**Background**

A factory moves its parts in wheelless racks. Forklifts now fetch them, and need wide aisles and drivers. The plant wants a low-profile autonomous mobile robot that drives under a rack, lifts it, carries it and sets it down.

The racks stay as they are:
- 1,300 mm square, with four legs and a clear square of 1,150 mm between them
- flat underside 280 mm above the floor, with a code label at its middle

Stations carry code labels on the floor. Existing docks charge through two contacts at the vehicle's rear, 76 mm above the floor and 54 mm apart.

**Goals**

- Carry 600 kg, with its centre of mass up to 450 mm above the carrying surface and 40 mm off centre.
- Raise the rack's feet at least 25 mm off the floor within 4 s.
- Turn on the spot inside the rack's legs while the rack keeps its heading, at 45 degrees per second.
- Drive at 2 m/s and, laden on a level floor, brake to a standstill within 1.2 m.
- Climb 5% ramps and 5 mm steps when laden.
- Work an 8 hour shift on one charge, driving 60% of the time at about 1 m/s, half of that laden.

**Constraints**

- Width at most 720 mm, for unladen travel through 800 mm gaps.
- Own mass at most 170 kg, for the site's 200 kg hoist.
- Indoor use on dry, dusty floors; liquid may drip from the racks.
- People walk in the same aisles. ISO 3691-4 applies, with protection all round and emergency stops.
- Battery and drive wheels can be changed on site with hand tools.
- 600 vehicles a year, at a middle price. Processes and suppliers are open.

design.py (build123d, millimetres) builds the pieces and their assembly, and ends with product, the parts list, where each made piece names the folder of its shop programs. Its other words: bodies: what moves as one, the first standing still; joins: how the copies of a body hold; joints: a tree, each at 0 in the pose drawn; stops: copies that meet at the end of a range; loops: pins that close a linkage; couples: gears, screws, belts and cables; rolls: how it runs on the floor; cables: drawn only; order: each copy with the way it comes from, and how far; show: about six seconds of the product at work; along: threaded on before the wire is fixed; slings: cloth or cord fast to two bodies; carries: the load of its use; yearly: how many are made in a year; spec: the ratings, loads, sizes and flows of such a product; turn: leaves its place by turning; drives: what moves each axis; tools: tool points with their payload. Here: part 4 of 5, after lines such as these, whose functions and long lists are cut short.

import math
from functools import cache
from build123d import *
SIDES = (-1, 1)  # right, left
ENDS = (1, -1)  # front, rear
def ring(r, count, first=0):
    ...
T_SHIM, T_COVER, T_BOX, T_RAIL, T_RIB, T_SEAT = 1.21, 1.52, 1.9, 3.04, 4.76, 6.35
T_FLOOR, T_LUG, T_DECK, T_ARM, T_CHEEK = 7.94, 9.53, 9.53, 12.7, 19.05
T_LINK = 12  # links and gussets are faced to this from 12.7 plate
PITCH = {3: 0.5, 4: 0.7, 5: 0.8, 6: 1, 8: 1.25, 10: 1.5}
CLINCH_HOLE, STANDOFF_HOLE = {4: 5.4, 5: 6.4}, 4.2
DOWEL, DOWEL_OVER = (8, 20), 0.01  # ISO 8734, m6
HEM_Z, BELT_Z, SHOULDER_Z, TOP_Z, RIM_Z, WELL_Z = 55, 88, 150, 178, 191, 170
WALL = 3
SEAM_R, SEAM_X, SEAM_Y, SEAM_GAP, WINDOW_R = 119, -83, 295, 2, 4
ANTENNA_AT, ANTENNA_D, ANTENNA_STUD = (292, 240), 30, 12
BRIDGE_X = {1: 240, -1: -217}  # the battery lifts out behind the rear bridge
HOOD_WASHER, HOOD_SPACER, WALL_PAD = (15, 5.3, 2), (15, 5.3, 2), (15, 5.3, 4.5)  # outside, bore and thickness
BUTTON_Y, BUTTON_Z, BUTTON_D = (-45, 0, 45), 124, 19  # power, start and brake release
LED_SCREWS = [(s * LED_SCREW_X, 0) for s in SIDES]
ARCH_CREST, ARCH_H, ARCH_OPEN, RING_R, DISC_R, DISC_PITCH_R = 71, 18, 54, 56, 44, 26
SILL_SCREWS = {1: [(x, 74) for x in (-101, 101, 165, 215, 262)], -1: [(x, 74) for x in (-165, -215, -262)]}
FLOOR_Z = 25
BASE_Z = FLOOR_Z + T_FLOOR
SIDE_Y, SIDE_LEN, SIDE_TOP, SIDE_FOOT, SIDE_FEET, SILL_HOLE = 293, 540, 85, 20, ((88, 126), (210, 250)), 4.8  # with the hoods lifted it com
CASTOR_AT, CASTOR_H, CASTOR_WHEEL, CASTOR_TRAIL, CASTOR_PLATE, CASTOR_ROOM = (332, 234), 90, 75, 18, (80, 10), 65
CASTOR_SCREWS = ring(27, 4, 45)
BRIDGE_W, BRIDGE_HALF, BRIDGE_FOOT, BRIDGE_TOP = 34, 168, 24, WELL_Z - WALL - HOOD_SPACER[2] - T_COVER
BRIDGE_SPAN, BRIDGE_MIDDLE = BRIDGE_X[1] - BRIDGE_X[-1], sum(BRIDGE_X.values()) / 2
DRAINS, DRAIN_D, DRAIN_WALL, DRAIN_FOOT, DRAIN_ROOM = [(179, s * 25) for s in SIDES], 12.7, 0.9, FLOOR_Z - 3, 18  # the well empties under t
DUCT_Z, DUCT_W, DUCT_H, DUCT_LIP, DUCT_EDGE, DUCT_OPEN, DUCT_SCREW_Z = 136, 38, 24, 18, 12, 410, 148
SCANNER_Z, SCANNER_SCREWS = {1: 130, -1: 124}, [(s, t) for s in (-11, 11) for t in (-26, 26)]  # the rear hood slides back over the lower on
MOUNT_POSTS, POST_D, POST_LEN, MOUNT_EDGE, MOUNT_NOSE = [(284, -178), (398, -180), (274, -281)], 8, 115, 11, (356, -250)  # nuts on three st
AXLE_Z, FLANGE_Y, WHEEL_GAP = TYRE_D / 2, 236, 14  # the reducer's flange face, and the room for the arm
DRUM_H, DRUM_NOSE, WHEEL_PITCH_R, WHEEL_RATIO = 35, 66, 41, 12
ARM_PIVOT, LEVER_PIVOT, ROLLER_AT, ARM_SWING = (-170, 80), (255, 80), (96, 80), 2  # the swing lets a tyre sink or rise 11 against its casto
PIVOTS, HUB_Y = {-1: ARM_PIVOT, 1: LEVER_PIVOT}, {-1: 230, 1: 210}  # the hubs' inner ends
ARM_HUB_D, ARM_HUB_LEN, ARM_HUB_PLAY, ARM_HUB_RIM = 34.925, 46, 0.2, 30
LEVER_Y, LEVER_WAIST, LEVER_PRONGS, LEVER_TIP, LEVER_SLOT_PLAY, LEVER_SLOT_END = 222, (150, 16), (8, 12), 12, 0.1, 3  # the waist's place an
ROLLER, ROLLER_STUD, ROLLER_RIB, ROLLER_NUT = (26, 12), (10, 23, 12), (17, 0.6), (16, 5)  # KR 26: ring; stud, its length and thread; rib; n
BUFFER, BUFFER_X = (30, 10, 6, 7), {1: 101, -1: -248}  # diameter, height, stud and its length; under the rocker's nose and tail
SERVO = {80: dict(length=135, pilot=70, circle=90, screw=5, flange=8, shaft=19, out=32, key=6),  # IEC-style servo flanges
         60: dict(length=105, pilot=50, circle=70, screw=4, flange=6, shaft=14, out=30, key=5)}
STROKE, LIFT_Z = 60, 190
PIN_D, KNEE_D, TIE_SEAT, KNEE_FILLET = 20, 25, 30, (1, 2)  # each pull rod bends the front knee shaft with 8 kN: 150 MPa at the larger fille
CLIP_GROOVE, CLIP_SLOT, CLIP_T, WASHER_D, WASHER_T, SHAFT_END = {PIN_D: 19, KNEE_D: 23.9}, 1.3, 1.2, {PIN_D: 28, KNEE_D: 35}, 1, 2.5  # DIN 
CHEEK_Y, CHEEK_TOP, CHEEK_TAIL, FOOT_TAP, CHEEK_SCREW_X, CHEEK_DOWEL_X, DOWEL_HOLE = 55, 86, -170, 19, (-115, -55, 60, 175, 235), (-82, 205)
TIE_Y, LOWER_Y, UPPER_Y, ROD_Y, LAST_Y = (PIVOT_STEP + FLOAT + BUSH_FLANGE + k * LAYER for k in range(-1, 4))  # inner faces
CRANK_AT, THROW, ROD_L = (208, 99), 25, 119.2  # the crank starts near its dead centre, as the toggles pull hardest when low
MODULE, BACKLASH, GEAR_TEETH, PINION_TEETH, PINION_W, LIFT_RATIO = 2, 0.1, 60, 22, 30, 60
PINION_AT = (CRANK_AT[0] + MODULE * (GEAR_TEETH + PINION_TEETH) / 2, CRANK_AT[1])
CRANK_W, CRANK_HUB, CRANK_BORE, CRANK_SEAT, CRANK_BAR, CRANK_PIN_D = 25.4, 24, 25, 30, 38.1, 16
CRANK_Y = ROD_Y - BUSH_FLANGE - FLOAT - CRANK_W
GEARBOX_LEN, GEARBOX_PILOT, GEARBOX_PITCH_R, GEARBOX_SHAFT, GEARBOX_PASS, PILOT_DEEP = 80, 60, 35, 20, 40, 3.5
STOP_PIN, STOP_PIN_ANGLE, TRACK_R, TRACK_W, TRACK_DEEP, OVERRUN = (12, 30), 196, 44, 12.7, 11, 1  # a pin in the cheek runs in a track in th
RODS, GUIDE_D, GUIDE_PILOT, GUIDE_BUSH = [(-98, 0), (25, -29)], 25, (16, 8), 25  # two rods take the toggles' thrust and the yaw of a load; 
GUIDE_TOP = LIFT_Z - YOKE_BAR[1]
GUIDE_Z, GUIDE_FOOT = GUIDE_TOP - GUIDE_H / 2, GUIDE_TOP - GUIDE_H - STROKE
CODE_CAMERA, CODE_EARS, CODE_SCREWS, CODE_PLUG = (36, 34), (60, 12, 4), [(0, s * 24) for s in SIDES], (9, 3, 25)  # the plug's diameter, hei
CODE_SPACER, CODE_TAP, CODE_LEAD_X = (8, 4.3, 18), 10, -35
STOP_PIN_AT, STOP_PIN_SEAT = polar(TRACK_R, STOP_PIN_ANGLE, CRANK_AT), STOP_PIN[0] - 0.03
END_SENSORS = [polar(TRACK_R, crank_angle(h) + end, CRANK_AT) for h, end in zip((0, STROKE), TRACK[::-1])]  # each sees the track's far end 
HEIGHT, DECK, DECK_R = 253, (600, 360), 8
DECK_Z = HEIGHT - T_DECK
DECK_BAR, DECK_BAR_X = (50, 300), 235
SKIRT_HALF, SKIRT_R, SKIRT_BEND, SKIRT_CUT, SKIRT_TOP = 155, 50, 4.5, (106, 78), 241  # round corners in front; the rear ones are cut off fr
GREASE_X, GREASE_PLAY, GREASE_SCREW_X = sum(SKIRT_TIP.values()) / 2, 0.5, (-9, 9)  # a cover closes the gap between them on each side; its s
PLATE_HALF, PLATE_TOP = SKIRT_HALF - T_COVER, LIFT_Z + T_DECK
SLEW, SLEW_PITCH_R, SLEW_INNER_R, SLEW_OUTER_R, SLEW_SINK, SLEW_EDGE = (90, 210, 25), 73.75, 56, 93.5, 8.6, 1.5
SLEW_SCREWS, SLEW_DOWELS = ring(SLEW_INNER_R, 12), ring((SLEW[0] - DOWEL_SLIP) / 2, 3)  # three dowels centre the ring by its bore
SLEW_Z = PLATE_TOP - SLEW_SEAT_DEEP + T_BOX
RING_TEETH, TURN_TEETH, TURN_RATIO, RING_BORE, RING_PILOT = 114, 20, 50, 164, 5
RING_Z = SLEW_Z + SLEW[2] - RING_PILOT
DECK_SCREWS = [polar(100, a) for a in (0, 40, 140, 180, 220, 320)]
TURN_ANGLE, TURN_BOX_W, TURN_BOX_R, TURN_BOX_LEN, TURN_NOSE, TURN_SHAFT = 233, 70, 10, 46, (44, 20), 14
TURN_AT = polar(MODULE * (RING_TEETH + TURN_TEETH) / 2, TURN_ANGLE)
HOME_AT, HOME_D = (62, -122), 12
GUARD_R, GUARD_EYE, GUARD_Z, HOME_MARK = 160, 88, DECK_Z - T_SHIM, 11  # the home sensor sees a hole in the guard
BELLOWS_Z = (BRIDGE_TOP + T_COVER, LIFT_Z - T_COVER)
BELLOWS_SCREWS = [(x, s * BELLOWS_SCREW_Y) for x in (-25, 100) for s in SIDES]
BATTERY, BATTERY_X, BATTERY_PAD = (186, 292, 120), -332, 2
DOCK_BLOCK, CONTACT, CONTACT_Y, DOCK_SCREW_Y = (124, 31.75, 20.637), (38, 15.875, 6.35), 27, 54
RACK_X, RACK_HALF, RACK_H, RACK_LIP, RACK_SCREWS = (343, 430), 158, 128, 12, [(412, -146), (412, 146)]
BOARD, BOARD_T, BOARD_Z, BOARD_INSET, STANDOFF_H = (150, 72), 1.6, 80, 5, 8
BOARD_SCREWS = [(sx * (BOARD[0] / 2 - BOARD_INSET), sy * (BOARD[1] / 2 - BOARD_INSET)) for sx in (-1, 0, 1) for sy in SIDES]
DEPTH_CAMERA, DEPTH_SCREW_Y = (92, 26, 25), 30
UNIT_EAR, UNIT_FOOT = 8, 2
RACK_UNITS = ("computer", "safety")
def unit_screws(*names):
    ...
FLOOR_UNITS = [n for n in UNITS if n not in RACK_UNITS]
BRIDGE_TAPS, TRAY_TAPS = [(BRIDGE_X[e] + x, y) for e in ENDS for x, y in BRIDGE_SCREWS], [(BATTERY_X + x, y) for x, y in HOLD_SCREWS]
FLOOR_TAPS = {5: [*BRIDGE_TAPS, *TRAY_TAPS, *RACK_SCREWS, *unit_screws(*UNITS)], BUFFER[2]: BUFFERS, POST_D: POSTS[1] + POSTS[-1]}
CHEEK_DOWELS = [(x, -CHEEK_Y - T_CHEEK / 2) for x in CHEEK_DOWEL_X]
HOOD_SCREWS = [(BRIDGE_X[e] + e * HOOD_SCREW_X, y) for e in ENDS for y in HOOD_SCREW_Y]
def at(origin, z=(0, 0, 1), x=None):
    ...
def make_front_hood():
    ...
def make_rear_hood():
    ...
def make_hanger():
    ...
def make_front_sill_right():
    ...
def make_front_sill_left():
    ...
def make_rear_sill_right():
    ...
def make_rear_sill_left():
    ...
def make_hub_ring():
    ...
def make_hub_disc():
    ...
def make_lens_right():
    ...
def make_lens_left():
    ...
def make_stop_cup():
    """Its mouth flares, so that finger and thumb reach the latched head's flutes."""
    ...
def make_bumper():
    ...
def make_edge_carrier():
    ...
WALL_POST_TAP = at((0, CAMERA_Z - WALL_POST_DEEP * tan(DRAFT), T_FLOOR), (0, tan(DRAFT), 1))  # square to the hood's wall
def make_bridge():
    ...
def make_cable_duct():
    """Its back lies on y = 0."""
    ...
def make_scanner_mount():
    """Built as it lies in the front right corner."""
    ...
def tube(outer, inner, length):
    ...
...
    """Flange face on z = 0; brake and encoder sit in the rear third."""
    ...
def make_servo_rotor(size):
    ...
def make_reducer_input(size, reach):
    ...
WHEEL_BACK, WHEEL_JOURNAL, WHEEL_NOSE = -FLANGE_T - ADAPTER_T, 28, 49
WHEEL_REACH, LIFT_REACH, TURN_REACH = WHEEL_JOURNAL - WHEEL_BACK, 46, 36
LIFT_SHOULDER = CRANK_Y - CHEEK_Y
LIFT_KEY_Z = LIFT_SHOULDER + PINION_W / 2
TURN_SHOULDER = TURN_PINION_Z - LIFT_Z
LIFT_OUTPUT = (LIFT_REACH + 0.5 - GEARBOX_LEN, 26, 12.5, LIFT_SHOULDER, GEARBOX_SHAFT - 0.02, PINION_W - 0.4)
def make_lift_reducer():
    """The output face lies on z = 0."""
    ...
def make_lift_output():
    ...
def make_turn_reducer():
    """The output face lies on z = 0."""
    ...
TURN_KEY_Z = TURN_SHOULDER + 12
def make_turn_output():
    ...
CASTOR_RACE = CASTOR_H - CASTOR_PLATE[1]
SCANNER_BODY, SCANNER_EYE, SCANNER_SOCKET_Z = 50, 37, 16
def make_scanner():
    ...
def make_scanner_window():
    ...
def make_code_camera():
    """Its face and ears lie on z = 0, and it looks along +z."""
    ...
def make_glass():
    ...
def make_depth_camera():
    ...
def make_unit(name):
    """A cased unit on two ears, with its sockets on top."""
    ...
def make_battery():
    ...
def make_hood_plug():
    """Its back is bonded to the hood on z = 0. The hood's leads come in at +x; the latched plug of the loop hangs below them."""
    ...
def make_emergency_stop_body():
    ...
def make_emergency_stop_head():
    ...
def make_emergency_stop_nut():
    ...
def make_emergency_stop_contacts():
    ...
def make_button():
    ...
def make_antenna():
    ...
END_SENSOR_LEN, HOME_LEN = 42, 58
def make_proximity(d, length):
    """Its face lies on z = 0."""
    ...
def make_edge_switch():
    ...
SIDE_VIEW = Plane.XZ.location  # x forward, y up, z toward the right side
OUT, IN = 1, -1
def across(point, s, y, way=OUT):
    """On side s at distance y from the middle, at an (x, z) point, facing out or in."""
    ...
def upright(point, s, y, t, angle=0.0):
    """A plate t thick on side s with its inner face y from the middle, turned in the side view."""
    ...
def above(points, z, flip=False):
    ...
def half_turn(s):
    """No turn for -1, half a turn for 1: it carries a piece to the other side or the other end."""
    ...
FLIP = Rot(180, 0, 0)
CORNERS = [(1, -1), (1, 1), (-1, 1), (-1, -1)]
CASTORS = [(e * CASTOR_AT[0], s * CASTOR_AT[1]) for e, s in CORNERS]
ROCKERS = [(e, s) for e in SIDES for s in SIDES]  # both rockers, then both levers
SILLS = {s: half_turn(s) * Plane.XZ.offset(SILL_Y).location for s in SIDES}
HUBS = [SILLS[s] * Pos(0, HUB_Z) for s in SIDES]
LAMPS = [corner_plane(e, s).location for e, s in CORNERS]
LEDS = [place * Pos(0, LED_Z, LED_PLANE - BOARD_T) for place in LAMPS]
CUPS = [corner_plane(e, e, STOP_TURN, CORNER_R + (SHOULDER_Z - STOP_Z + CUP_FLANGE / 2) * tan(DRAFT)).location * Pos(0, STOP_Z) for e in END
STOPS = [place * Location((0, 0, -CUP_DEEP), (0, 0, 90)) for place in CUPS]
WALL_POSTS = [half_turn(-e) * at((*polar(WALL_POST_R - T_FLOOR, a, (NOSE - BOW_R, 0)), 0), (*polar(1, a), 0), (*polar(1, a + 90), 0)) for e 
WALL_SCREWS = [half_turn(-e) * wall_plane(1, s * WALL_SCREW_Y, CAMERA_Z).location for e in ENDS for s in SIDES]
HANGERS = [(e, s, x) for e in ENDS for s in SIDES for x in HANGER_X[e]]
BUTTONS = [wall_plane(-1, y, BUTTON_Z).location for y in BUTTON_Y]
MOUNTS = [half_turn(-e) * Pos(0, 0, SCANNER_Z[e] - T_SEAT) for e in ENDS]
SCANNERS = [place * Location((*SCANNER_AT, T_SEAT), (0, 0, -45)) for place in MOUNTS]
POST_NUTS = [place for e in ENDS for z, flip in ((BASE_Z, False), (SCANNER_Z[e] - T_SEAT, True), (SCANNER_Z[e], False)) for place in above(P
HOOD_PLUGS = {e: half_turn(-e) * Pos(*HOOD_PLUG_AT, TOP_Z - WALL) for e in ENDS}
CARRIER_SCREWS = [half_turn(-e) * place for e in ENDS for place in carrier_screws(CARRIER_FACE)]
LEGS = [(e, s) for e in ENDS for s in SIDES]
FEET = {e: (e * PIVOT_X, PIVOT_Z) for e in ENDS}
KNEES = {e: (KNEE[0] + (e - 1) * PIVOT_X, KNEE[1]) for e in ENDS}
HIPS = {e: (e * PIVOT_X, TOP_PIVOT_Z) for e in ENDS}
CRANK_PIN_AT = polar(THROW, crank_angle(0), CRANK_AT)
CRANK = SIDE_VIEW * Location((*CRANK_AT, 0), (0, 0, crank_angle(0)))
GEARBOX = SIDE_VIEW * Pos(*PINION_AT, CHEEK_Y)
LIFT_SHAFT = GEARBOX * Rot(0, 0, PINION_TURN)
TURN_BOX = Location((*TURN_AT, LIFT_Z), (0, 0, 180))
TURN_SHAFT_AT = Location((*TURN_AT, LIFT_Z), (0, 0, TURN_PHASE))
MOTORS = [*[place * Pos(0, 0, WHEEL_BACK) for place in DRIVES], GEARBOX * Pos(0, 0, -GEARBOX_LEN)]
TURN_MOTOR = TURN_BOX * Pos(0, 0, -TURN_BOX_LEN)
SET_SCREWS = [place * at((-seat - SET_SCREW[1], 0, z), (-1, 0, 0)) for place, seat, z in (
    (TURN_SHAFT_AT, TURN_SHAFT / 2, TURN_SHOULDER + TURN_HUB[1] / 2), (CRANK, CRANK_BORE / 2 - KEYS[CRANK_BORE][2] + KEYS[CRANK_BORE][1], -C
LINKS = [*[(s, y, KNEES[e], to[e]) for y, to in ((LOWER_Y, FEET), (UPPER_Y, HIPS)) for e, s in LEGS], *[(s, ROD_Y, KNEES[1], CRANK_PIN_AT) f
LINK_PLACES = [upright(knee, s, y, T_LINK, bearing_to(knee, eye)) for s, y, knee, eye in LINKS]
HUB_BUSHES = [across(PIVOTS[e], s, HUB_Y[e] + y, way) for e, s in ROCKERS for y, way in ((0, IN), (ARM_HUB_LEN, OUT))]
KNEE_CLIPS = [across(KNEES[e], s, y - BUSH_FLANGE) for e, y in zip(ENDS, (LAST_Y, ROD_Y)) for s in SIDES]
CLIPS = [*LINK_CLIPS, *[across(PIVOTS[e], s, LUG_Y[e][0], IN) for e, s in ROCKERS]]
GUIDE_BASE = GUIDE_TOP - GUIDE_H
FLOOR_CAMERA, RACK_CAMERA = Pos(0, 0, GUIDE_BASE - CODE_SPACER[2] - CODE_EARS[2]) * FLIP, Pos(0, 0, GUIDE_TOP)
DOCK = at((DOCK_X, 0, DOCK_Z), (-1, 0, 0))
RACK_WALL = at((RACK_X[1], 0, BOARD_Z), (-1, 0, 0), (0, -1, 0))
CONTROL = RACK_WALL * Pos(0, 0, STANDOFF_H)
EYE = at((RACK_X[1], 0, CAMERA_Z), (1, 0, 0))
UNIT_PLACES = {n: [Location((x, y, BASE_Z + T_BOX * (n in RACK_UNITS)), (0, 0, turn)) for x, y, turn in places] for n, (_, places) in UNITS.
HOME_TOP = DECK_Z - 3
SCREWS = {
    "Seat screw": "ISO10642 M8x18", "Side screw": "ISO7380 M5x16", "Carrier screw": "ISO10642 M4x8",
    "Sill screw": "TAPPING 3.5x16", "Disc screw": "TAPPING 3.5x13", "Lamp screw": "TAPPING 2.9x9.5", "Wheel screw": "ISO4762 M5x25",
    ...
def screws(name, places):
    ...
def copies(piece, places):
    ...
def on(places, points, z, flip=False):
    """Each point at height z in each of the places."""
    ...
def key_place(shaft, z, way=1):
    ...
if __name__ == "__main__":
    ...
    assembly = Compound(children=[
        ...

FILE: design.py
        *copies(make_dowel(*DOWEL), above(CHEEK_DOWELS, FLOOR_Z) + above(SLEW_DOWELS, LIFT_Z)),  # Dowel
        across(STOP_PIN_AT, -1, CHEEK_Y) * make_dowel(*STOP_PIN),  # Stop pin-1
        *screws("Cheek screw", [across(p, -1, CHEEK_Y + T_CHEEK) for p in GEARBOX_SCREWS]),  # Cheek screw
        *copies(make_bearing_outer(), [across(CRANK_AT, s, CHEEK_Y) for s in SIDES]),  # Bearing outer ring
        *copies(make_bearing_inner(), [across(CRANK_AT, s, CRANK_SHOULDER) for s in SIDES]),  # Bearing inner ring
        CRANK * make_crank_shaft(),  # Crank shaft-1
        *copies(make_key(CRANK_BORE), [CRANK * key_place(CRANK_BORE, -s * CRANK_KEY_Z, -1) for s in SIDES]),  # Crank key
        CRANK * Pos(0, 0, CRANK_Y) * make_crank_gear(),  # Crank gear-1
        CRANK * Pos(0, 0, -CRANK_Y) * FLIP * make_crank(),  # Crank-1
        *copies(make_crank_pin(), [across(CRANK_PIN_AT, s, CRANK_Y + CRANK_W) for s in SIDES]),  # Crank pin
        GEARBOX * make_lift_reducer(),  # Lift reducer-1
        LIFT_SHAFT * make_lift_output(),  # Lift reducer shaft-1
        MOTORS[2] * make_reducer_input(80, LIFT_REACH),  # Lift reducer sun-1
        LIFT_SHAFT * key_place(GEARBOX_SHAFT, LIFT_KEY_Z) * make_key(GEARBOX_SHAFT),  # Pinion key-1
        LIFT_SHAFT * Pos(0, 0, LIFT_SHOULDER) * make_lift_pinion(),  # Lift pinion-1
        LIFT_SHAFT * Pos(0, 0, LIFT_SHOULDER + PINION_W) * tube(25, 6.4, 1.5),  # Pinion washer-1
        *screws("Pinion screw", [LIFT_SHAFT * Pos(0, 0, LIFT_SHOULDER + PINION_W + 1.5)]),  # Pinion screw
        *copies(make_proximity(8, END_SENSOR_LEN), [across(p, -1, CRANK_Y - 1) for p in END_SENSORS]),  # End sensor
        *copies(nut(8, 13, 4), [across(p, -1, CHEEK_Y, IN) for p in END_SENSORS]),  # End sensor nut
        *copies(make_pivot_shaft(), [SIDE_VIEW * Pos(*FEET[e]) for e in ENDS]),  # Pivot shaft
        SIDE_VIEW * Pos(*KNEES[1]) * make_front_knee_shaft(),  # Front knee shaft-1
        SIDE_VIEW * Pos(*KNEES[-1]) * make_rear_knee_shaft(),  # Rear knee shaft-1
        *copies(make_top_shaft(), [SIDE_VIEW * Pos(*HIPS[e]) for e in ENDS]),  # Top shaft
        *copies(make_tie_link(), [upright(KNEES[-1], s, TIE_Y, T_LINK) for s in SIDES]),  # Tie link
        *copies(make_swing_arm(), LINK_PLACES[:8]),  # Swing arm
        *copies(make_pull_rod(), LINK_PLACES[8:]),  # Pull rod
        *copies(make_flanged_bush(PIN_D), [across(eye, s, y, IN) for s, y, knee, eye in LINKS] + HUB_BUSHES),  # Bush
        *copies(make_flanged_bush(KNEE_D), [across(knee, s, y, IN) for s, y, knee, eye in LINKS]),  # Knee bush
        *copies(tube(WASHER_D[PIN_D], PIN_D + 0.1, WASHER_T), CLIPS),  # Shim ring
        *copies(tube(WASHER_D[KNEE_D], KNEE_D + 0.1, WASHER_T), KNEE_CLIPS),  # Knee shim ring
        *copies(make_circlip(PIN_D), on(CLIPS, [(0, 0)], WASHER_T + 0.05)),  # Circlip
        *copies(make_circlip(KNEE_D), on(KNEE_CLIPS, [(0, 0)], WASHER_T + 0.05)),  # Knee circlip
        *copies(make_code_camera(), [FLOOR_CAMERA, RACK_CAMERA]),  # Code camera
        *copies(tube(*CODE_SPACER), above(CODE_SCREWS, GUIDE_BASE, True)),  # Camera spacer
        *screws("Floor camera screw", on([FLOOR_CAMERA], CODE_SCREWS, 0)),  # Floor camera screw

        Pos(0, 0, LIFT_Z) * make_lift_plate(),  # Lift plate-1
        Pos(0, 0, PLATE_TOP) * make_glass(),  # Camera glass-1
        Pos(0, 0, GUIDE_TOP) * make_guide_yoke(),  # Guide yoke-1
        *copies(make_guide_rod(), above(RODS, 0)),  # Guide rod
        *screws("Yoke screw", above(TONGUE_SCREWS, LIFT_Z)),  # Yoke screw
        *screws("Plate screw", above(PLATE_SUNK[8], PLATE_TOP)),  # Plate screw
        *screws("Rack camera screw", on([RACK_CAMERA], CODE_SCREWS, -CODE_EARS[2], True)),  # Rack camera screw
        Pos(0, 0, LIFT_Z - T_COVER) * make_bellows_flange(),  # Bellows flange-1
        *screws("Bellows screw", above(BELLOWS_SCREWS, LIFT_Z - T_COVER, True)),  # Bellows screw
        Location() * make_bellows(),  # Bellows-1
        Pos(0, 0, BRIDGE_TOP) * make_hatch_frame(),  # Hatch frame-1
        *copies(make_drain_tube(), above(DRAINS, DRAIN_FOOT)),  # Drain tube
        Pos(0, 0, BELLOWS_Z[0]) * make_hatch_gasket(),  # Hatch gasket-1
        *copies(tube(*HOOD_SPACER), above(HOOD_SCREWS, BELLOWS_Z[0])),  # Hood spacer
        Pos(*HOME_AT, HOME_TOP) * make_proximity(HOME_D, HOME_LEN),  # Home sensor-1
        *copies(nut(12, 18, 6), [Pos(*HOME_AT, PLATE_TOP), Pos(*HOME_AT, LIFT_Z) * FLIP, *above([(e * ANTENNA_AT[0], e * ANTENNA_AT[1]) for e in ENDS], TOP_Z - WALL, True)]),  # Thin nut
        TURN_BOX * make_turn_reducer(),  # Turn reducer-1
        TURN_SHAFT_AT * make_turn_output(),  # Turn reducer shaft-1
        TURN_MOTOR * make_reducer_input(60, TURN_REACH),  # Wave generator-1
        *screws("Reducer screw", above(PLATE_SUNK[5], PLATE_TOP)),  # Reducer screw
        TURN_MOTOR * make_servo_case(60),  # Turn motor-1
        TURN_MOTOR * make_servo_rotor(60),  # Turn rotor-1
        *screws("Turn motor screw", on([TURN_MOTOR], ring(SERVO[60]["circle"] / 2, 4, 45), -SERVO[60]["flange"], True)),  # Turn motor screw
        TURN_SHAFT_AT * key_place(TURN_SHAFT, TURN_KEY_Z) * make_key(TURN_SHAFT),  # Turn key-1
        TURN_SHAFT_AT * Pos(0, 0, TURN_SHOULDER) * make_turn_pinion(),  # Turn pinion-1
        *screws("Set screw", SET_SCREWS),  # Set screw
        Pos(0, 0, SLEW_Z - T_BOX) * make_bearing_shim(),  # Bearing shim-1
        Pos(0, 0, SLEW_Z) * make_slew_inner(),  # Slewing inner ring-1
        Pos(0, 0, SLEW_Z) * make_slew_outer(),  # Slewing outer ring-1
        *screws("Inner ring screw", above(SLEW_SCREWS, LIFT_Z, True)),  # Inner ring screw
        Pos(0, 0, RING_Z) * make_ring_gear(),  # Ring gear-1
        *screws("Outer ring screw", above(RING_TAPS[:6], SLEW_Z + SLEW_SINK, True)),  # Outer ring screw
        Location() * make_front_skirt(),  # Front skirt-1
        Location() * make_rear_skirt(),  # Rear skirt-1
        Pos(0, 0, SKIRT_TOP - T_COVER) * make_skirt_lid(),  # Skirt lid-1
        *copies(make_grease_cover(), [at((GREASE_X, s * PLATE_HALF, LIFT_Z), (0, s, 0), (-s, 0, 0)) for s in SIDES]),  # Grease cover
        *screws("Skirt screw", [at((*p, LIFT_Z + T_DECK / 2), way) * Pos(0, 0, T_COVER) for p, way in SKIRT_SCREWS]),  # Skirt screw
        Pos(0, 0, GUARD_Z) * make_gear_guard(),  # Gear guard-1
        Pos(0, 0, DECK_Z) * make_deck(),  # Deck-1
        *copies(make_deck_bar(), [half_turn(-e) * Pos(DECK_BAR_X, 0, DECK_Z - T_DECK) for e in ENDS]),  # Deck bar
        *screws("Bar screw", above(BAR_SCREWS, HEIGHT)),  # Bar screw
        *screws("Deck screw", above(DECK_SCREWS, HEIGHT)),  # Deck screw

        Pos(BATTERY_X, 0, 0) * make_battery_tray(),  # Battery tray-1
        Pos(BATTERY_X, 0, BATTERY_Z) * make_battery(),  # Battery-1
        Pos(BATTERY_X, 0, BATTERY_Z + BATTERY[2] - 1) * make_battery_pad(),  # Battery pad-1
        Pos(BATTERY_X, 0, 0) * make_battery_strap(),  # Battery strap-1
        DOCK * make_charge_block(),  # Charge block-1
        *copies(make_charge_contact(), on([DOCK], [(s * CONTACT_Y, 0) for s in SIDES], DOCK_BLOCK[2])),  # Charge contact
        *screws("Contact screw", on([DOCK], CONTACT_SCREWS, DOCK_BLOCK[2] + CONTACT[2])),  # Contact screw
        *copies(tube(9, 4.3, 0.8), on([DOCK], [(s * DOCK_SCREW_Y, 0) for s in SIDES], DOCK_BLOCK[2])),  # Dock washer
        *screws("Dock screw", on([DOCK], [(s * DOCK_SCREW_Y, 0) for s in SIDES], DOCK_BLOCK[2] + 0.8)),  # Dock screw
        Location() * make_electrics_rack(),  # Electrics rack-1
        *copies(tube(STANDOFF_HOLE, 3, STANDOFF_H), on([RACK_WALL], BOARD_SCREWS, 0)),  # Standoff
        CONTROL * make_control_board(),  # Control board-1
        *screws("Board screw", on([CONTROL], BOARD_SCREWS, BOARD_T)),  # Board screw
        EYE * make_depth_camera(),  # Depth camera-1
        *copies(make_unit("amplifier"), UNIT_PLACES["amplifier"]),  # Servo amplifier
        *copies(make_unit("converter"), UNIT_PLACES["converter"]),  # Converter
        *copies(make_unit("radio"), UNIT_PLACES["radio"]),  # Radio
        *copies(make_unit("contactor"), UNIT_PLACES["contactor"]),  # Contactor
        *copies(make_unit("fuses"), UNIT_PLACES["fuses"]),  # Fuse box
        *copies(make_unit("resistor"), UNIT_PLACES["resistor"]),  # Brake resistor
        *copies(make_unit("harness"), UNIT_PLACES["harness"]),  # Harness block
        *copies(make_unit("speaker"), UNIT_PLACES["speaker"]),  # Speaker
        *copies(make_unit("computer"), UNIT_PLACES["computer"]),  # Computer
        *copies(make_unit("safety"), UNIT_PLACES["safety"]),  # Safety controller
        *copies(make_bridge(), [Pos(BRIDGE_X[e], 0, 0) * half_turn(-e) for e in ENDS]),  # Bridge
        *screws("Floor screw", above(unit_screws(*FLOOR_UNITS), BASE_Z + UNIT_FOOT) + above(RACK_SCREWS, BASE_Z + T_BOX)),  # Floor screw
        *screws("Stack screw", above(TRAY_TAPS, BATTERY_Z + T_BOX) + above(unit_screws(*RACK_UNITS), BASE_Z + T_BOX + UNIT_FOOT) + above(BRIDGE_TAPS, BASE_Z + T_RAIL)),  # Stack screw
        *copies(make_clinch_nut(5), above(HOOD_SCREWS, BRIDGE_TOP - T_RAIL, True)),  # Hood nut
        *copies(make_clinch_nut(4), [*[across((BRIDGE_X[e], DUCT_SCREW_Z), s, BRIDGE_HALF - T_RAIL, IN) for e, s in LEGS], *on([DOCK], [(s * DOCK_SCREW_Y, 0) for s in SIDES], -T_BOX, True)]),  # Clinch nut
        *copies(make_cable_duct(), [Pos(BRIDGE_MIDDLE, s * BRIDGE_HALF, 0) * half_turn(-s) for s in SIDES]),  # Cable duct
        *screws("Duct screw", [across((BRIDGE_X[e], DUCT_SCREW_Z), s, BRIDGE_HALF + T_COVER) for e, s in LEGS]),  # Duct screw
        *copies(make_post(), above(FLOOR_TAPS[POST_D], FLOOR_Z + POST_LEN)),  # Scanner post
        *copies(nut(POST_D, 13, 6.8), POST_NUTS),  # Post nut
        *copies(make_scanner_mount(), MOUNTS),  # Scanner mount
        *copies(make_scanner(), SCANNERS),  # Scanner
        *copies(make_scanner_window(), on(SCANNERS, [(0, 0)], SCANNER_BODY)),  # Scanner window
        *screws("Scanner screw", on(SCANNERS, SCANNER_SCREWS, -T_SEAT, True)),  # Scanner screw
        *screws("Sensor screw", on([EYE], [(s * DEPTH_SCREW_Y, 0) for s in SIDES], -T_BOX, True)),  # Sensor screw

        SILLS[-1] * make_front_sill_right(),  # Front sill right-1
        SILLS[1] * make_front_sill_left(),  # Front sill left-1
        SILLS[-1] * make_rear_sill_right(),  # Rear sill right-1
        SILLS[1] * make_rear_sill_left(),  # Rear sill left-1
        *screws("Sill screw", [across(p, s, SIDE_Y, IN) for s in SIDES for e in ENDS for p in SILL_SCREWS[e]]),  # Sill screw
        *copies(make_hub_ring(), on(HUBS, [(0, 0)], WALL)),  # Hub ring
        *copies(make_hub_disc(), on(HUBS, [(0, 0)], WALL + 2)),  # Hub disc
        *screws("Disc screw", on(HUBS, ring(DISC_PITCH_R, 3, 90), 0, True)),  # Disc screw
        *copies(make_edge_carrier(), [half_turn(-e) for e in ENDS]),  # Edge carrier
        *screws("Carrier screw", CARRIER_SCREWS),  # Carrier screw
        *copies(make_edge_switch(), [half_turn(-e) for e in ENDS]),  # Edge switch
        *copies(make_bumper(), [half_turn(-e) for e in ENDS]),  # Bumper
        Location() * make_front_hood(),  # Front hood-1
        Location() * make_rear_hood(),  # Rear hood-1
        *copies(make_hanger(), [Pos(x, 0, 0) * half_turn(-s) for e, s, x in HANGERS]),  # Hanger
        *copies(make_seam_seal(), [Pos(SEAM_X, 0, 0) * half_turn(-s) for s in SIDES]),  # Seam seal
        *copies(tube(*WALL_PAD), [place * Pos(WALL_POST_TAP.position) for place in WALL_POSTS]),  # Wall pad
        *screws("Wall screw", WALL_SCREWS),  # Wall screw
        *copies(tube(*HOOD_WASHER), above(HOOD_SCREWS, WELL_Z)),  # Hood washer
        *screws("Hood screw", above(HOOD_SCREWS, WELL_Z + HOOD_WASHER[2])),  # Hood screw
        *copies(make_hood_plug(), HOOD_PLUGS.values()),  # Hood plug
        *copies(make_lens_right(), LAMPS[0::2]),  # Lens right
        *copies(make_lens_left(), LAMPS[1::2]),  # Lens left
        *copies(make_led_board(), LEDS),  # LED board
        *screws("Lamp screw", on(LEDS, LED_SCREWS, 0, True)),  # Lamp screw
        *copies(make_stop_cup(), CUPS),  # Stop cup
        *copies(make_emergency_stop_body(), STOPS),  # Stop button body
        *copies(make_emergency_stop_head(), STOPS),  # Stop button head
        *copies(make_emergency_stop_nut(), STOPS),  # Stop button nut
        *copies(make_emergency_stop_contacts(), STOPS),  # Stop button contacts
        *copies(make_button(), BUTTONS),  # Push button
        *copies(nut(BUTTON_D, 22, 3), on(BUTTONS, [(0, 0)], -WALL - 0.08, True)),  # Push button nut
        *copies(make_antenna(), above([(e * ANTENNA_AT[0], e * ANTENNA_AT[1]) for e in ENDS], TOP_Z)),  # Antenna
    ])


# ================================================================ product
def n(name, *numbers):
    """Copies of one piece by their numbers."""
    return [f"{name}-{k}" for k in numbers]


def span(name, first, last):
    return n(name, *range(first, last + 1))


def made(material, finish):
    return {"material": material, "finish": finish}


def bought(name, material, finish, grams, threads=None):
    return {"bought": name, "material": material, "finish": finish, "grams": grams, **({"threads": threads} if threads else {})}


def taps(points, d, z0, z1, male=False, pitch=None):
    return [{"male": male, "d": d, "pitch": pitch or PITCH[d], "from": [x, y, z0], "to": [x, y, z1]} for x, y in points]


def motor_taps(size, z):
    return taps(ring(SERVO[size]["circle"] / 2, 4, 45), SERVO[size]["screw"], z, z + 10)


S235, S355, S690, ALLOY, DC01, STAINLESS = "mild steel S235", "structural steel S355", "structural steel S690", "alloy steel 42CrMo4", "steel DC01", "stainless steel 304"
AL, SHEET_AL = "aluminium 6061-T6", "aluminium 5052-H32"
FRAME_PAINT, DECK_PAINT, WHITE, GREY = "#3c4046 paint", "#2b2d33 paint", "#e9ecea plastic", "#7d8280 plastic"
MADE = {
    **{name: made(S355, FRAME_PAINT) for name in ("Floor", "Cross bar", "Rib", "Inner lug", "Outer lug")},
    **{name: made(S235, FRAME_PAINT) for name in ("Side member", "Front rib", "Bumper rail")},
    **{name: made(S355, "zinc steel") for name in ("Drive arm", "Arm hub", "Castor seat", "Swing arm", "Tie link", "Pull rod")},
    **{name: made(ALLOY, "blackened steel") for name in ("Arm pin", "Crank shaft", "Crank pin", "Pivot shaft", "Front knee shaft", "Rear knee shaft", "Top shaft", "Guide rod", "Crank gear", "Lift pinion", "Turn pinion")},
    **{name: made("steel C45", "blackened steel") for name in ("Crank", "Ring gear")},
    **{name: made(AL, "aluminium") for name in ("Guide yoke", "Rim", "Drive cheek", "Plain cheek", "Guide block", "Gusset right", "Gusset left", "Scanner mount")},
    **{name: made(S355, DECK_PAINT) for name in ("Lift plate", "Deck bar")},
    "Deck": made(S690, DECK_PAINT),  # 335 MPa in a laden stop
    **{name: made(DC01, DECK_PAINT) for name in ("Front skirt", "Rear skirt", "Skirt lid", "Grease cover", "Gear guard", "Bellows flange")},
    **{name: made("galvanised steel DX51D", "zinc steel") for name in ("Bridge", "Battery tray", "Battery strap")},
    **{name: made(SHEET_AL, "aluminium") for name in ("Cable duct", "Electrics rack")},
    "Hatch frame": made(STAINLESS, "stainless steel"),
    **{name: made("ABS", WHITE) for name in ("Front hood", "Rear hood")},
    **{name: made("ABS", GREY) for name in ("Front sill right", "Front sill left", "Rear sill right", "Rear sill left")},
    **{name: made("PC", "#19f0a0 plastic") for name in ("Lens right", "Lens left")},
    **{name: made("FR4", "green") for name in ("Control board", "LED board")},
    "Hub ring": made("ABS", "black plastic"), "Hub disc": made("ABS", "#b4b8b6 plastic"), "Stop cup": made("ABS", "#d8b414 plastic"),
    "Bumper": made("rubber EPDM", "black rubber"), "Edge carrier": made("aluminium 6063-T6", "aluminium"), "Battery pad": made("foam", "black foam"), "Tyre": made("TPU", "#c8641e plastic"),
    "Bearing shim": made(STAINLESS, "stainless steel"),
    "Charge block": made("acetal (POM)", "black plastic"), "Charge contact": made("copper", "nickel"),
    "Castor lever": made(S355, "zinc steel"), "Wall post": made(S355, FRAME_PAINT), "Stop bracket": made(S355, FRAME_PAINT),
    "Hanger": made("aluminium 6063-T6", "aluminium"), "Drain tube": made(STAINLESS, "stainless steel"),
}
BIG_MOTOR, SMALL_MOTOR = (f"servo motor 48 V {power}, 3000 rpm, {size} mm flange, with 24 V brake and absolute encoder" for power, size in (("750 W 2.39 N m", 80), ("200 W 0.64 N m", 60)))
WHEEL_UNIT, LIFT_UNIT = f"in-wheel planetary reducer {WHEEL_RATIO} to 1, 70 N m, sealed, with wheel bearings", f"planetary reducer size 80, {LIFT_RATIO} to 1, 150 N m (240 peak), long shaft on taper roller bearings for 8 kN"
TURN_UNIT, SLEW_UNIT = f"strain wave reducer unit size 17, {TURN_RATIO} to 1, 26 N m", "bolted crossed roller bearing 90 x 210 x 25, static 76.8 kN"
CASTOR_UNIT, STOP_UNIT = f"twin wheel swivel castor {CASTOR_WHEEL} mm, polyurethane, 300 kg", "emergency stop button 22 mm, 30 mm head, twist release, 2 NC"
SCANNER_UNIT, BUTTON_UNIT = "safety laser scanner 270 degrees, PL d, with switched fields, 24 V 5 W", "panel push button 19 mm, 24 V"
ROLLER_BEARING, LINING = "cylindrical roller bearing NJ 206, 30 x 62 x 16, static 36.5 kN", "mild steel strip with sintered bronze and PTFE lining"
ROLLER_UNIT = "stud track roller KR 26, 26 x 12, stud M10 x 1, sealed, static 6.2 kN"
BOUGHT = {  # every screw in metal goes in with medium thread locker
    **{name: {"bought": size, "finish": "zinc steel" if name in ("Skirt screw", "Wall screw", "Hood screw") else "blackened steel"} for name, size in SCREWS.items()},
    "Scanner post": {"bought": f"ROD M{POST_D}x{POST_LEN}"}, "Post nut": {"bought": f"ISO4032 M{POST_D}"}, "Thin nut": {"bought": "ISO4035 M12x1"}, "End sensor nut": {"bought": "ISO4035 M8x1"}, "Dock washer": {"bought": "ISO7089 M4"},
    "Hood nut": {"bought": "CLINCH M5"}, "Side nut": {"bought": "CLINCH M5"}, "Clinch nut": {"bought": "CLINCH M4"}, "Standoff": {"bought": "STANDOFF M3x8"},
    "Roller nut": {"bought": f"ISO4035 M{ROLLER_STUD[0]}x1"},
    "Roller stud": bought(ROLLER_UNIT, "bearing steel", "ground steel", 28, taps([(0, 0)], ROLLER_STUD[0], ROLLER_STUD[2] - ROLLER_STUD[1], -ROLLER_STUD[1], True, 1)),
    "Roller ring": bought(ROLLER_UNIT, "bearing steel", "ground steel", 33),
    "Hood washer": bought("sealing washer M5, 15 x 2, stainless steel with a bonded EPDM face", "stainless steel", "stainless steel", 1.5),
    "Hood spacer": bought("thick washer DIN 7349 M5, 15 x 2", "stainless steel", "stainless steel", 2.4),
    "Wall pad": bought("self-adhesive EPDM washer 15 x 5.3 x 4.5", "rubber EPDM", "black rubber", 0.8),
    "Hatch gasket": bought("self-adhesive closed-cell EPDM foam tape 6 x 3, cut to length", "foam", "black foam", 4),
    "Seam seal": bought("self-adhesive EPDM T profile 12 x 4.5, cut to length", "rubber EPDM", "grey rubber", 4),
    "Camera glass": bought("window of anti-reflection coated glass 56 x 2", "glass", "clear", 12),
    "Camera spacer": bought("aluminium spacer sleeve M4, 8 x 4.3 x 18", "aluminium", "aluminium", 1.7),
    "Pinion washer": bought("penny washer M6, 25 x 1.5", "steel", "zinc steel", 5),
    "Bush": bought("flanged composite bush 20 x 23 x 11.5, flange 30", LINING, "bronze", 12),
    "Knee bush": bought("flanged composite bush 25 x 28 x 11.5, flange 35", LINING, "bronze", 15),
    "Guide bush": bought("wrapped composite bush 25 x 28 x 25", LINING, "bronze", 24),
    "Shim ring": bought("shim ring 20 x 28 x 1, steel, DIN 988", "steel", "steel", 2.4),
    "Knee shim ring": bought("shim ring 25 x 35 x 1, steel, DIN 988", "steel", "steel", 3.7),
    "Circlip": {**bought("shaft circlip DIN 471 20 x 1.2, groove 19 x 1.3", "spring steel", "blackened spring steel", 1.3), "flexible": True},
    "Knee circlip": {**bought("shaft circlip DIN 471 25 x 1.2, groove 23.9 x 1.3", "spring steel", "blackened spring steel", 1.9), "flexible": True},
    "Dowel": bought("hardened dowel pin ISO 8734, 8 m6 x 20", "hardened steel", "ground steel", 8),
    "Stop pin": bought("hardened dowel pin ISO 8734, 12 m6 x 30", "hardened steel", "ground steel", 26),
    "Bump stop": bought("polyurethane buffer 30 x 10 on a steel plate, stud M6 x 7", "polyurethane", "black rubber", 19, taps([(0, 0)], BUFFER[2], 0, -BUFFER[3], True)),
    "Bellows": bought("rectangular lift table bellows 375 x 313, five folds, 24 to 105 high", "coated fabric", "black fabric", 110),
    "Crank key": bought("parallel key DIN6885 A 8 x 7 x 22, steel C45", "steel C45", "steel", 9),
    "Pinion key": bought("parallel key DIN6885 A 6 x 6 x 28, steel C45", "steel C45", "steel", 7.5),
    "Turn key": bought("parallel key DIN6885 A 5 x 5 x 20, steel C45", "steel C45", "steel", 4),
    "Bearing outer ring": bought(ROLLER_BEARING, "bearing steel", "ground steel", 155), "Bearing inner ring": bought(ROLLER_BEARING, "bearing steel", "ground steel", 55),
    "Slewing outer ring": bought(SLEW_UNIT, "bearing steel", "blackened steel", 3041),
    "Slewing inner ring": bought(SLEW_UNIT, "bearing steel", "blackened steel", 1859, taps(SLEW_SCREWS, 8, 0, SLEW[2])),
    "Castor plate": bought(CASTOR_UNIT, "steel", "zinc steel", 380, taps(CASTOR_SCREWS, 8, CASTOR_H, CASTOR_RACE)),
    "Castor fork": bought(CASTOR_UNIT, "steel", "zinc steel", 360), "Castor wheels": bought(CASTOR_UNIT, "polyurethane on steel", "#4a3528 plastic", 720),
    "Servo motor": bought(BIG_MOTOR, "aluminium", "black paint", 2300), "Servo rotor": bought(BIG_MOTOR, "steel", "steel", 800),
    "Turn motor": bought(SMALL_MOTOR, "aluminium", "black paint", 1000), "Turn rotor": bought(SMALL_MOTOR, "steel", "steel", 300),
    "Wheel reducer": bought(WHEEL_UNIT, "steel", "grey paint", 1700, motor_taps(80, WHEEL_BACK)),
    "Wheel reducer drum": bought(WHEEL_UNIT, "steel", "blackened steel", 950, taps(ring(WHEEL_PITCH_R, 8), 5, DRUM_H, DRUM_H - 17)),
    "Wheel reducer sun": bought(WHEEL_UNIT, "steel", "steel", 130),
    "Lift reducer": bought(LIFT_UNIT, "steel", "grey paint", 2100, motor_taps(80, -GEARBOX_LEN) + taps(ring(GEARBOX_PITCH_R, 4, 45), 6, 0, -13)),
    "Lift reducer shaft": bought(LIFT_UNIT, "steel", "steel", 420, taps([(0, 0)], 6, LIFT_SHOULDER + LIFT_OUTPUT[-1], LIFT_SHOULDER + LIFT_OUTPUT[-1] - 16)),
    "Lift reducer sun": bought(LIFT_UNIT, "steel", "steel", 130),
    "Turn reducer": bought(TURN_UNIT, "steel", "grey paint", 900, motor_taps(60, -TURN_BOX_LEN) + taps(ring(SERVO[60]["circle"] / 2, 4, 45), 5, 0, -12)),

    "Turn reducer shaft": bought(TURN_UNIT, "steel", "steel", 160), "Wave generator": bought(TURN_UNIT, "steel", "steel", 70),
    "Battery": bought("LiFePO4 battery pack 48 V 30 Ah, 60 A (120 A for 10 s), with handles, isolating plug, protection board, fuses and thermistors", "steel", "#2f5fa0 paint", 13000),
    "Servo amplifier": bought("dual servo amplifier 60 V, 2 x 30 A (60 A peak), CAN, safe stop 1, torque off and brake control, speed output, brake chopper, 24 V logic supply", "aluminium", "aluminium", 750),
    "Brake resistor": bought("brake resistor 2 ohm 100 W (3 kJ a stop) in an aluminium case, with thermal switch", "aluminium", "aluminium", 200),
    "Harness block": bought("passive distribution block 24 V, with keyed sockets and a coaxial coupler", "PA6", "grey plastic", 50),
    "Hood plug": bought("latched hybrid connector 24 V, 16 poles and one coaxial, socket and plug", "PA6", "black plastic", 45),
    "Converter": bought("DC-DC converter 48 V to 24 V 10 A, with four fused outputs", "aluminium", "aluminium", 400),
    "Radio": bought("Wi-Fi client 24 V 4 W", "aluminium", "#3a6ea5 paint", 200),
    "Contactor": bought("DC contactor 100 A with precharge relay and resistor, 24 V coil with economiser and suppressor", "PA6-GF30", "black plastic", 220),
    "Fuse box": bought("covered fuse box 58 V with slow fuses of 60 A and 10 A", "PA6-GF30", "#b03028 plastic", 90),
    "Speaker": bought("speaker 8 ohm 3 W in its box", "ABS", "black plastic", 110),
    "Computer": bought("fanless navigation computer 24 V 25 W, with inertial sensor", "aluminium", "dark grey paint", 1100),
    "Safety controller": bought("two-channel safety controller with speed and direction monitor for two wheels, 24 V 4 W", "PC", "#e0c020 plastic", 350),
    "Scanner": bought(SCANNER_UNIT, "aluminium", "#1c1d20 paint", 520, taps(SCANNER_SCREWS, 4, 0, 8)), "Scanner window": bought(SCANNER_UNIT, "PC", "#5a1410 plastic", 20),
    "Code camera": bought("code reading camera 24 V 3 W, with ring light", "aluminium", "black paint", 120),
    "Depth camera": bought("stereo depth camera, USB 5 V 2 W", "aluminium", "black paint", 75, taps([(s * DEPTH_SCREW_Y, 0) for s in SIDES], 4, 0, 8)),
    "End sensor": bought("inductive sensor M8 x 1, 24 V", "brass", "nickel", 15, taps([(0, 0)], 8, 0, 5 - END_SENSOR_LEN, True, 1)),
    "Home sensor": bought("inductive sensor M12 x 1, 24 V", "brass", "#c86420 plastic", 28, taps([(0, 0)], HOME_D, 0, 5 - HOME_LEN, True, 1)),
    "Antenna": bought("flush Wi-Fi antenna, M12 stud", "ABS", "dark grey plastic", 15, taps([(0, 0)], ANTENNA_STUD, 0, -12, True, 1)),
    "Edge switch": bought("pressure-sensitive edge switch 12 x 5, cut to length, 24 V", "TPE", "grey rubber", 90),
    "Stop button body": bought(STOP_UNIT, "PA6", "black plastic", 14, taps([(0, 0)], 22, -13, -0.5, True, 1.5)), "Stop button head": bought(STOP_UNIT, "PA6", "#a01818 plastic", 9),
    "Stop button nut": bought(STOP_UNIT, "PA6", "grey plastic", 4, taps([(0, 0)], 22, -8.1, -2, False, 1.5)), "Stop button contacts": bought(STOP_UNIT, "PA6", "grey plastic", 28),
    "Push button": bought(BUTTON_UNIT, "stainless steel", "stainless steel", 16, taps([(0, 0)], BUTTON_D, -14, 0, True, 1)),
    "Push button nut": bought(BUTTON_UNIT, "brass", "nickel", 3, taps([(0, 0)], BUTTON_D, 0, 3, False, 1)),
}
PIECES = {**{name: {"folder": name.lower().replace(" ", "_"), **entry} for name, entry in MADE.items()}, **BOUGHT}

# ---------------------------------------------------------------- bodies and joints
NAMES = {-1: "right", 1: "left"}
HANDS = [(k, s, NAMES[s]) for k, s in enumerate(SIDES, 1)]
LEG_NAMES = [f"{'front' if e > 0 else 'rear'} {NAMES[s]}" for e, s in LEGS]
CORNER_NAMES = [f"{'front' if e > 0 else 'rear'} {NAMES[s]}" for e, s in CORNERS]
X, Y, Z = [1, 0, 0], [0, 1, 0], [0, 0, 1]


def four(name, k):
    return span(name, 4 * k - 3, 4 * k)


def two(name, k):
    return span(name, 2 * k - 1, 2 * k)


def clipped(*numbers):
    return n("Shim ring", *numbers) + n("Circlip", *numbers)


def castor(k):
    return [f"Castor {part}-{k}" for part in ("plate", "fork", "wheels")]


LINK_COPIES = [*span("Swing arm", 1, 8), *n("Pull rod", 1, 2)]
LINK_NAMES = [*[f"{name} {layer} arm" for layer in ("lower", "upper") for name in LEG_NAMES], *[f"{hand} rod" for k, s, hand in HANDS]]
ROCKER_NAMES = [f"{NAMES[s]} {'lever' if e > 0 else 'arm'}" for e, s in ROCKERS]
ROCKER_WEBS, ROCKER_CASTORS = n("Drive arm", 1, 2) + n("Castor lever", 1, 2), [CORNERS.index(rocker) + 1 for rocker in ROCKERS]
CASTOR_BODIES = [ROCKER_NAMES[ROCKERS.index(corner)] for corner in CORNERS]
BODIES = {"frame": ["Floor-1"]}
for k, (name, web, corner) in enumerate(zip(ROCKER_NAMES, ROCKER_WEBS, ROCKER_CASTORS), 1):
    BODIES[name] = [web, f"Arm hub-{k}", f"Castor seat-{k}", *two("Bush", 5 + k), f"Castor plate-{corner}", *four("Seat screw", k)]
for k, s, hand in HANDS:
    BODIES[f"{hand} arm"] += [*[f"{p}-{k}" for p in ("Wheel reducer", "Servo motor", "Roller stud", "Roller nut")], *four("Flange screw", k), *four("Motor screw", k)]
    BODIES[f"{hand} roller"] = [f"Roller ring-{k}"]
    BODIES[f"{hand} wheel"] = [*[f"{p}-{k}" for p in ("Wheel reducer drum", "Rim", "Tyre")], *span("Wheel screw", 8 * k - 7, 8 * k)]
    BODIES[f"{hand} rotor"] = [f"Servo rotor-{k}", f"Wheel reducer sun-{k}"]
for k, name in enumerate(CORNER_NAMES, 1):
    BODIES[f"{name} fork"], BODIES[f"{name} castor"] = [f"Castor fork-{k}"], [f"Castor wheels-{k}"]
for k, (name, link_copy) in enumerate(zip(LINK_NAMES, LINK_COPIES), 1):
    BODIES[name] = [link_copy, f"Bush-{k}", f"Knee bush-{k}"]
BODIES.update({
    "crank": ["Crank shaft-1", "Crank gear-1", "Crank-1", "Set screw-2", *n("Crank key", 1, 2), *n("Crank pin", 1, 2), *n("Bearing inner ring", 1, 2), *clipped(9, 10)],
    "lift pinion": ["Lift reducer shaft-1", "Lift pinion-1", "Pinion key-1", "Pinion washer-1", "Pinion screw-1"],
    "lift rotor": ["Servo rotor-3", "Lift reducer sun-1"],
    "knees": ["Front knee shaft-1", "Rear knee shaft-1", *n("Tie link", 1, 2), *four("Knee shim ring", 1), *four("Knee circlip", 1)],
    "lift": ["Lift plate-1", "Camera glass-1", *n("Top shaft", 1, 2), *span("Plate screw", 1, 8), "Guide yoke-1", *n("Guide rod", 1, 2), *four("Yoke screw", 1), *clipped(5, 6, 7, 8),
             "Code camera-2", *n("Rack camera screw", 1, 2), "Home sensor-1", *n("Thin nut", 1, 2), "Turn reducer-1", "Turn motor-1", *four("Reducer screw", 1), *four("Turn motor screw", 1),
             "Bearing shim-1", "Slewing inner ring-1", *span("Dowel", 3, 5), *span("Inner ring screw", 1, 12), "Front skirt-1", "Rear skirt-1", "Skirt lid-1", *n("Grease cover", 1, 2), *span("Skirt screw", 1, 12),
             "Bellows flange-1", *four("Bellows screw", 1)],
    "deck": ["Deck-1", "Gear guard-1", *n("Deck bar", 1, 2), *four("Bar screw", 1), *span("Deck screw", 1, 6), "Ring gear-1", "Slewing outer ring-1", *span("Outer ring screw", 1, 6)],
    "turn pinion": ["Turn reducer shaft-1", "Turn pinion-1", "Turn key-1", "Set screw-1"],
    "turn rotor": ["Turn rotor-1", "Wave generator-1"],
})


def pin(point, y):
    return [point[0], y, point[1]]


def hinge(name, on_body, moves, point, axis=Y, **more):
    return {"name": name, "type": "hinge", "on": on_body, "moves": moves, "at": point, "axis": axis, **more}


def loop(a, b, point, y):
    return {"between": [a, b], "at": pin(point, y), "axis": Y}


HALF_LINK = T_LINK / 2
JOINTS = [
    *[joint for k, s, hand in HANDS for joint in (
        hinge(f"{hand} suspension", "frame", f"{hand} arm", pin(ARM_PIVOT, s * (HUB_Y[-1] + ARM_HUB_LEN / 2)), range=[-ARM_SWING, ARM_SWING]),  # rocker and lever keep their three wheels on the floor
        hinge(f"{hand} lever", "frame", f"{hand} lever", pin(LEVER_PIVOT, s * (HUB_Y[1] + ARM_HUB_LEN / 2))),
        hinge(f"{hand} roller", f"{hand} arm", f"{hand} roller", pin(ROLLER_AT, s * (LEVER_Y + T_ARM / 2))),
        hinge(f"{hand} wheel", f"{hand} arm", f"{hand} wheel", [0, s * (FLANGE_Y + 21), AXLE_Z]),
        hinge(f"{hand} rotor", f"{hand} arm", f"{hand} rotor", [0, s * (FLANGE_Y + 2 * WHEEL_BACK), AXLE_Z]))],
    *[joint for name, body, (x, y) in zip(CORNER_NAMES, CASTOR_BODIES, CASTORS) for joint in (
        hinge(f"{name} swivel", body, f"{name} fork", [x, y, CASTOR_RACE + 3], Z),
        hinge(f"{name} castor", f"{name} fork", f"{name} castor", [x - CASTOR_TRAIL, y, CASTOR_WHEEL / 2]))],
    {"name": "lift", "type": "slide", "on": "frame", "moves": "lift", "at": [*RODS[0], GUIDE_Z], "axis": Z, "range": [0, STROKE]},
    hinge("crank", "frame", "crank", pin(CRANK_AT, 0)),
    hinge("lift pinion", "frame", "lift pinion", pin(PINION_AT, -CHEEK_Y)),
    hinge("lift rotor", "frame", "lift rotor", pin(PINION_AT, GEARBOX_LEN - CHEEK_Y)),
    *[hinge(f"{name} pivot", "frame", f"{name} lower arm", pin(FEET[e], s * (LOWER_Y + HALF_LINK))) for name, (e, s) in zip(LEG_NAMES, LEGS)],
    hinge("knees", f"{LEG_NAMES[0]} lower arm", "knees", pin(KNEES[1], -LOWER_Y - HALF_LINK)),
    *[hinge(f"{name} knee", "knees", f"{name} upper arm", pin(KNEES[e], s * (UPPER_Y + HALF_LINK))) for name, (e, s) in zip(LEG_NAMES, LEGS)],
    *[hinge(f"{hand} crank pin", "crank", f"{hand} rod", pin(CRANK_PIN_AT, s * (ROD_Y + HALF_LINK))) for k, s, hand in HANDS],
    hinge("turn", "lift", "deck", [0, 0, SLEW_Z + SLEW[2] / 2], Z),
    hinge("turn pinion", "lift", "turn pinion", [*TURN_AT, LIFT_Z], Z),
    hinge("turn rotor", "lift", "turn rotor", [*TURN_AT, LIFT_Z - TURN_BOX_LEN], Z),
]
LOOPS = [
    *[{**loop(f"{hand} lever", f"{hand} roller", ROLLER_AT, s * (LEVER_Y + T_ARM / 2)), "type": "slot", "along": X} for k, s, hand in HANDS],
    *[loop(f"{name} lower arm", "knees", KNEES[e], s * (LOWER_Y + HALF_LINK)) for name, (e, s) in list(zip(LEG_NAMES, LEGS))[1:]],
    *[loop(f"{name} upper arm", "lift", HIPS[e], s * (UPPER_Y + HALF_LINK)) for name, (e, s) in zip(LEG_NAMES, LEGS)],
    *[loop(f"{hand} rod", "knees", KNEES[1], s * (ROD_Y + HALF_LINK)) for k, s, hand in HANDS],
]
COUPLES = [
    *[{"follows": f"{hand} rotor", "drive": f"{hand} wheel", "ratio": -WHEEL_RATIO, "between": [f"Wheel reducer sun-{k}", f"Wheel reducer drum-{k}"], "unit": True} for k, s, hand in HANDS],
    {"follows": "lift pinion", "drive": "crank", "ratio": -GEAR_TEETH / PINION_TEETH, "between": ["Lift pinion-1", "Crank gear-1"]},
    {"follows": "lift rotor", "drive": "lift pinion", "ratio": LIFT_RATIO, "between": ["Lift reducer sun-1", "Lift reducer shaft-1"], "unit": True},
    {"follows": "turn pinion", "drive": "turn", "ratio": -RING_TEETH / TURN_TEETH, "between": ["Turn pinion-1", "Ring gear-1"]},
    {"follows": "turn rotor", "drive": "turn pinion", "ratio": -TURN_RATIO, "between": ["Wave generator-1", "Turn reducer shaft-1"], "unit": True},
]
CHEEKS, HOODS = ("Drive cheek-1", "Plain cheek-1"), ("Front hood-1", "Rear hood-1")
JOINS = [
    *[[copy, "Floor-1", "weld"] for copy in ("Rib-1", "Cross bar-1", "Front rib-1", *four("Inner lug", 1), *four("Outer lug", 1), *four("Wall post", 1), *two("Bumper rail", 1), *two("Stop bracket", 1))],  # MIG fillets
    *[join for k, web in enumerate(ROCKER_WEBS, 1) for join in (
        ["Rib-1" if k <= 2 else "Cross bar-1", f"Inner lug-{k}", "weld"], [f"Arm hub-{k}", web, "weld"], [f"Castor seat-{k}", web, "weld"], [f"Arm pin-{k}", f"Outer lug-{k}", "press"],
        [f"Wall post-{k}", f"Bumper rail-{(k + 1) // 2}", "weld"], [f"Wall pad-{k}", f"Wall post-{k}", "glue"])],
    *[[f"Hanger-{k}", HOODS[ENDS.index(e)], "glue"] for k, (e, s, x) in enumerate(HANGERS, 1)],  # methacrylate adhesive, in a jig
    *[[copy, "Hatch frame-1", "glue"] for copy in ("Hatch gasket-1", *span("Hood spacer", 1, 8))],
    *[join for k in (1, 2) for join in (
        [f"Tyre-{k}", f"Rim-{k}", "overmould"], [f"Guide rod-{k}", "Guide yoke-1", "press"], [f"Seam seal-{k}", HOODS[0], "glue"],
        [f"Drain tube-{k}", "Hatch frame-1", "weld"], ["Skirt lid-1", ("Front skirt-1", "Rear skirt-1")[k - 1], "weld"],  # TIG
        [f"Bearing outer ring-{k}", CHEEKS[k - 1], "press"], [f"Bearing inner ring-{k}", "Crank shaft-1", "press"],
        [("Crank gear-1", "Crank-1")[k - 1], "Crank shaft-1", "press"], [f"Crank pin-{k}", ("Crank gear-1", "Crank-1")[k - 1], "press"],
        [f"Edge switch-{k}", f"Edge carrier-{k}", "glue"], [f"Bumper-{k}", f"Edge carrier-{k}", "snap"],
        *[[f"{piece}-{k}", HOODS[k - 1], "glue"] for piece in ("Lens right", "Lens left", "Stop cup", "Hood plug")])],
    *[[f"Tie link-{k}", shaft, "press"] for k in (1, 2) for shaft in ("Front knee shaft-1", "Rear knee shaft-1")],
    *[[f"Pivot shaft-{k}", plate, "press"] for k in (1, 2) for plate in CHEEKS],
    *[[clip, shaft, "snap"] for k, shaft in enumerate(("Front knee shaft-1", "Rear knee shaft-1"), 1) for clip in two("Knee circlip", k)],  # 23.2 free; they spring into their grooves, and grip the floor of 23.9
    # Bushes and clinch parts bring their own oversize or knurl, and are drawn at their nominal size
    *[[f"{bush}-{k}", link_copy, "press"] for k, link_copy in enumerate(LINK_COPIES, 1) for bush in ("Bush", "Knee bush")],
    *[[bush, f"Arm hub-{k}", "press"] for k in range(1, 5) for bush in two("Bush", 5 + k)],
    *[[bush, "Guide block-1", "press"] for bush in four("Guide bush", 1)],
    *[[f"Dowel-{k}", "Floor-1" if k <= len(CHEEK_DOWELS) else "Lift plate-1", "press"] for k in range(1, 6)], ["Stop pin-1", "Drive cheek-1", "press"],
    *[[copy, f"Bridge-{k}", "press"] for k in (1, 2) for copy in four("Hood nut", k) + two("Clinch nut", k)],
    *[[copy, f"Side member-{k}", "press"] for k in (1, 2) for copy in four("Side nut", k)],
    *[[copy, "Battery tray-1", "press"] for copy in two("Clinch nut", 3)],
    *[[copy, "Electrics rack-1", "press"] for copy in span("Standoff", 1, 6)],
    ["Battery pad-1", "Battery strap-1", "glue"], ["Camera glass-1", "Lift plate-1", "glue"], ["Bellows-1", "Hatch frame-1", "glue"], ["Bellows-1", "Bellows flange-1", "glue"],
]


# ---------------------------------------------------------------- order of assembly
def put(names, way=None, travel=60):
    names = [names] if isinstance(names, str) else list(names)
    return {"put": names, **({"from": [float(v) for v in way], "travel": travel} if way is not None else {})}


def group(name, *steps):
    return {"group": name, "steps": list(steps)}


def side(s):
    return [0, s, 0]


def facing(place, way=1):
    return list(Plane(place).z_dir * way)


ABOVE, BELOW = Z, [0, 0, -1]


def rocker_steps(k, s, *more):
    """A rocker or lever is built aside with its castor, lowered between its lugs and pinned."""
    name = ROCKER_NAMES[k - 1]
    return [
        group(name, put(ROCKER_WEBS[k - 1]), put(f"Arm hub-{k}", side(s)), put(f"Castor seat-{k}", [ROCKERS[k - 1][0], 0, 0], 30), put(f"Bush-{9 + 2 * k}", side(-s), 20), put(f"Bush-{10 + 2 * k}", side(s), 20),
              put(castor(ROCKER_CASTORS[k - 1]), BELOW, 40), put(four("Seat screw", k), ABOVE, 25), *more),
        put(f"@{name}", ABOVE, 200), put(f"Arm pin-{k}", side(s), 90), put(f"Shim ring-{10 + k}", side(-s), 15), put(f"Circlip-{10 + k}", side(-s), 15),
    ]


def drive_steps(k, s, hand):
    return [
        *rocker_steps(k, s, put([f"{p}-{k}" for p in ("Wheel reducer", "Wheel reducer drum", "Wheel reducer sun")], side(-s), 70), put(four("Flange screw", k), side(-s)),
                      put([f"Servo motor-{k}", f"Servo rotor-{k}"], side(-s)), put(four("Motor screw", k), side(-s), 160)),
        *rocker_steps(k + 2, s), put([f"Roller stud-{k}", f"Roller ring-{k}"], side(-s), 45), put(f"Roller nut-{k}", side(s), 20),
        group(f"{hand} wheel", put(f"Rim-{k}"), {"put": [f"Tyre-{k}"], "in_place": "poured"}),  # the tread fills a mould round the rim
        put(f"@{hand} wheel", side(s)), put(span("Wheel screw", 8 * k - 7, 8 * k), side(s)),
    ]


def linkage_steps(k, s):
    """One side of the linkage, from the inside out."""
    layers = [put([f"@link {j}"], side(s)) for j in (k, k + 2)]
    layers += [put(n(part, k, k + 2), side(s), 40) for part in ("Shim ring", "Circlip")]
    layers += [put([f"@link {j}"], side(s)) for j in (k + 4, k + 6, k + 8)]
    return layers + [put(n(part, k + 4, k + 6, k + 8) + n(f"Knee {part.lower()}", k, k + 2), side(s), 20) for part in ("Shim ring", "Circlip")]


def scanner_steps(k):
    nuts = [span("Post nut", 9 * k - 8 + j, 9 * k - 6 + j) for j in (0, 3, 6)]
    return [put(span("Scanner post", 3 * k - 2, 3 * k), ABOVE, 20), put(nuts[0], ABOVE, 115), put(nuts[1], ABOVE, 40),
            group(f"scanner {k}", put(f"Scanner mount-{k}"), put([f"Scanner-{k}", f"Scanner window-{k}"], ABOVE), put(four("Scanner screw", k), BELOW, 15)),
            put(f"@scanner {k}", ABOVE), put(nuts[2], ABOVE, 25)]


def side_steps(k, s, hand):
    return [group(f"{hand} sill", put(f"Front sill {hand}-1"), put(f"Hub ring-{k}", side(s), 30), put(f"Hub disc-{k}", side(s), 30), put(span("Disc screw", 3 * k - 2, 3 * k), side(-s), 20)),
            group(f"{hand} side", put(f"Side member-{k}"), put(four("Side nut", k), ABOVE, 10), put(f"@{hand} sill", side(s), 30), put(f"Rear sill {hand}-1", side(s), 30), put(span("Sill screw", 8 * k - 7, 8 * k), side(-s), 25)),
            put(f"@{hand} side", side(s)), put(four("Side screw", k), BELOW, 20)]


def bumper_steps(k, e):
    count = len(CARRIER_SCREWS) // 2
    fixings = [put(f"Carrier screw-{j + 1}", facing(CARRIER_SCREWS[j]), 12) for j in range(count * (k - 1), count * k)]
    return [put(f"Edge carrier-{k}", [e, 0, 0], 170), *fixings, put(f"Edge switch-{k}", [e, 0, 0], 170), put(f"Bumper-{k}", [e, 0, 0], 190)]
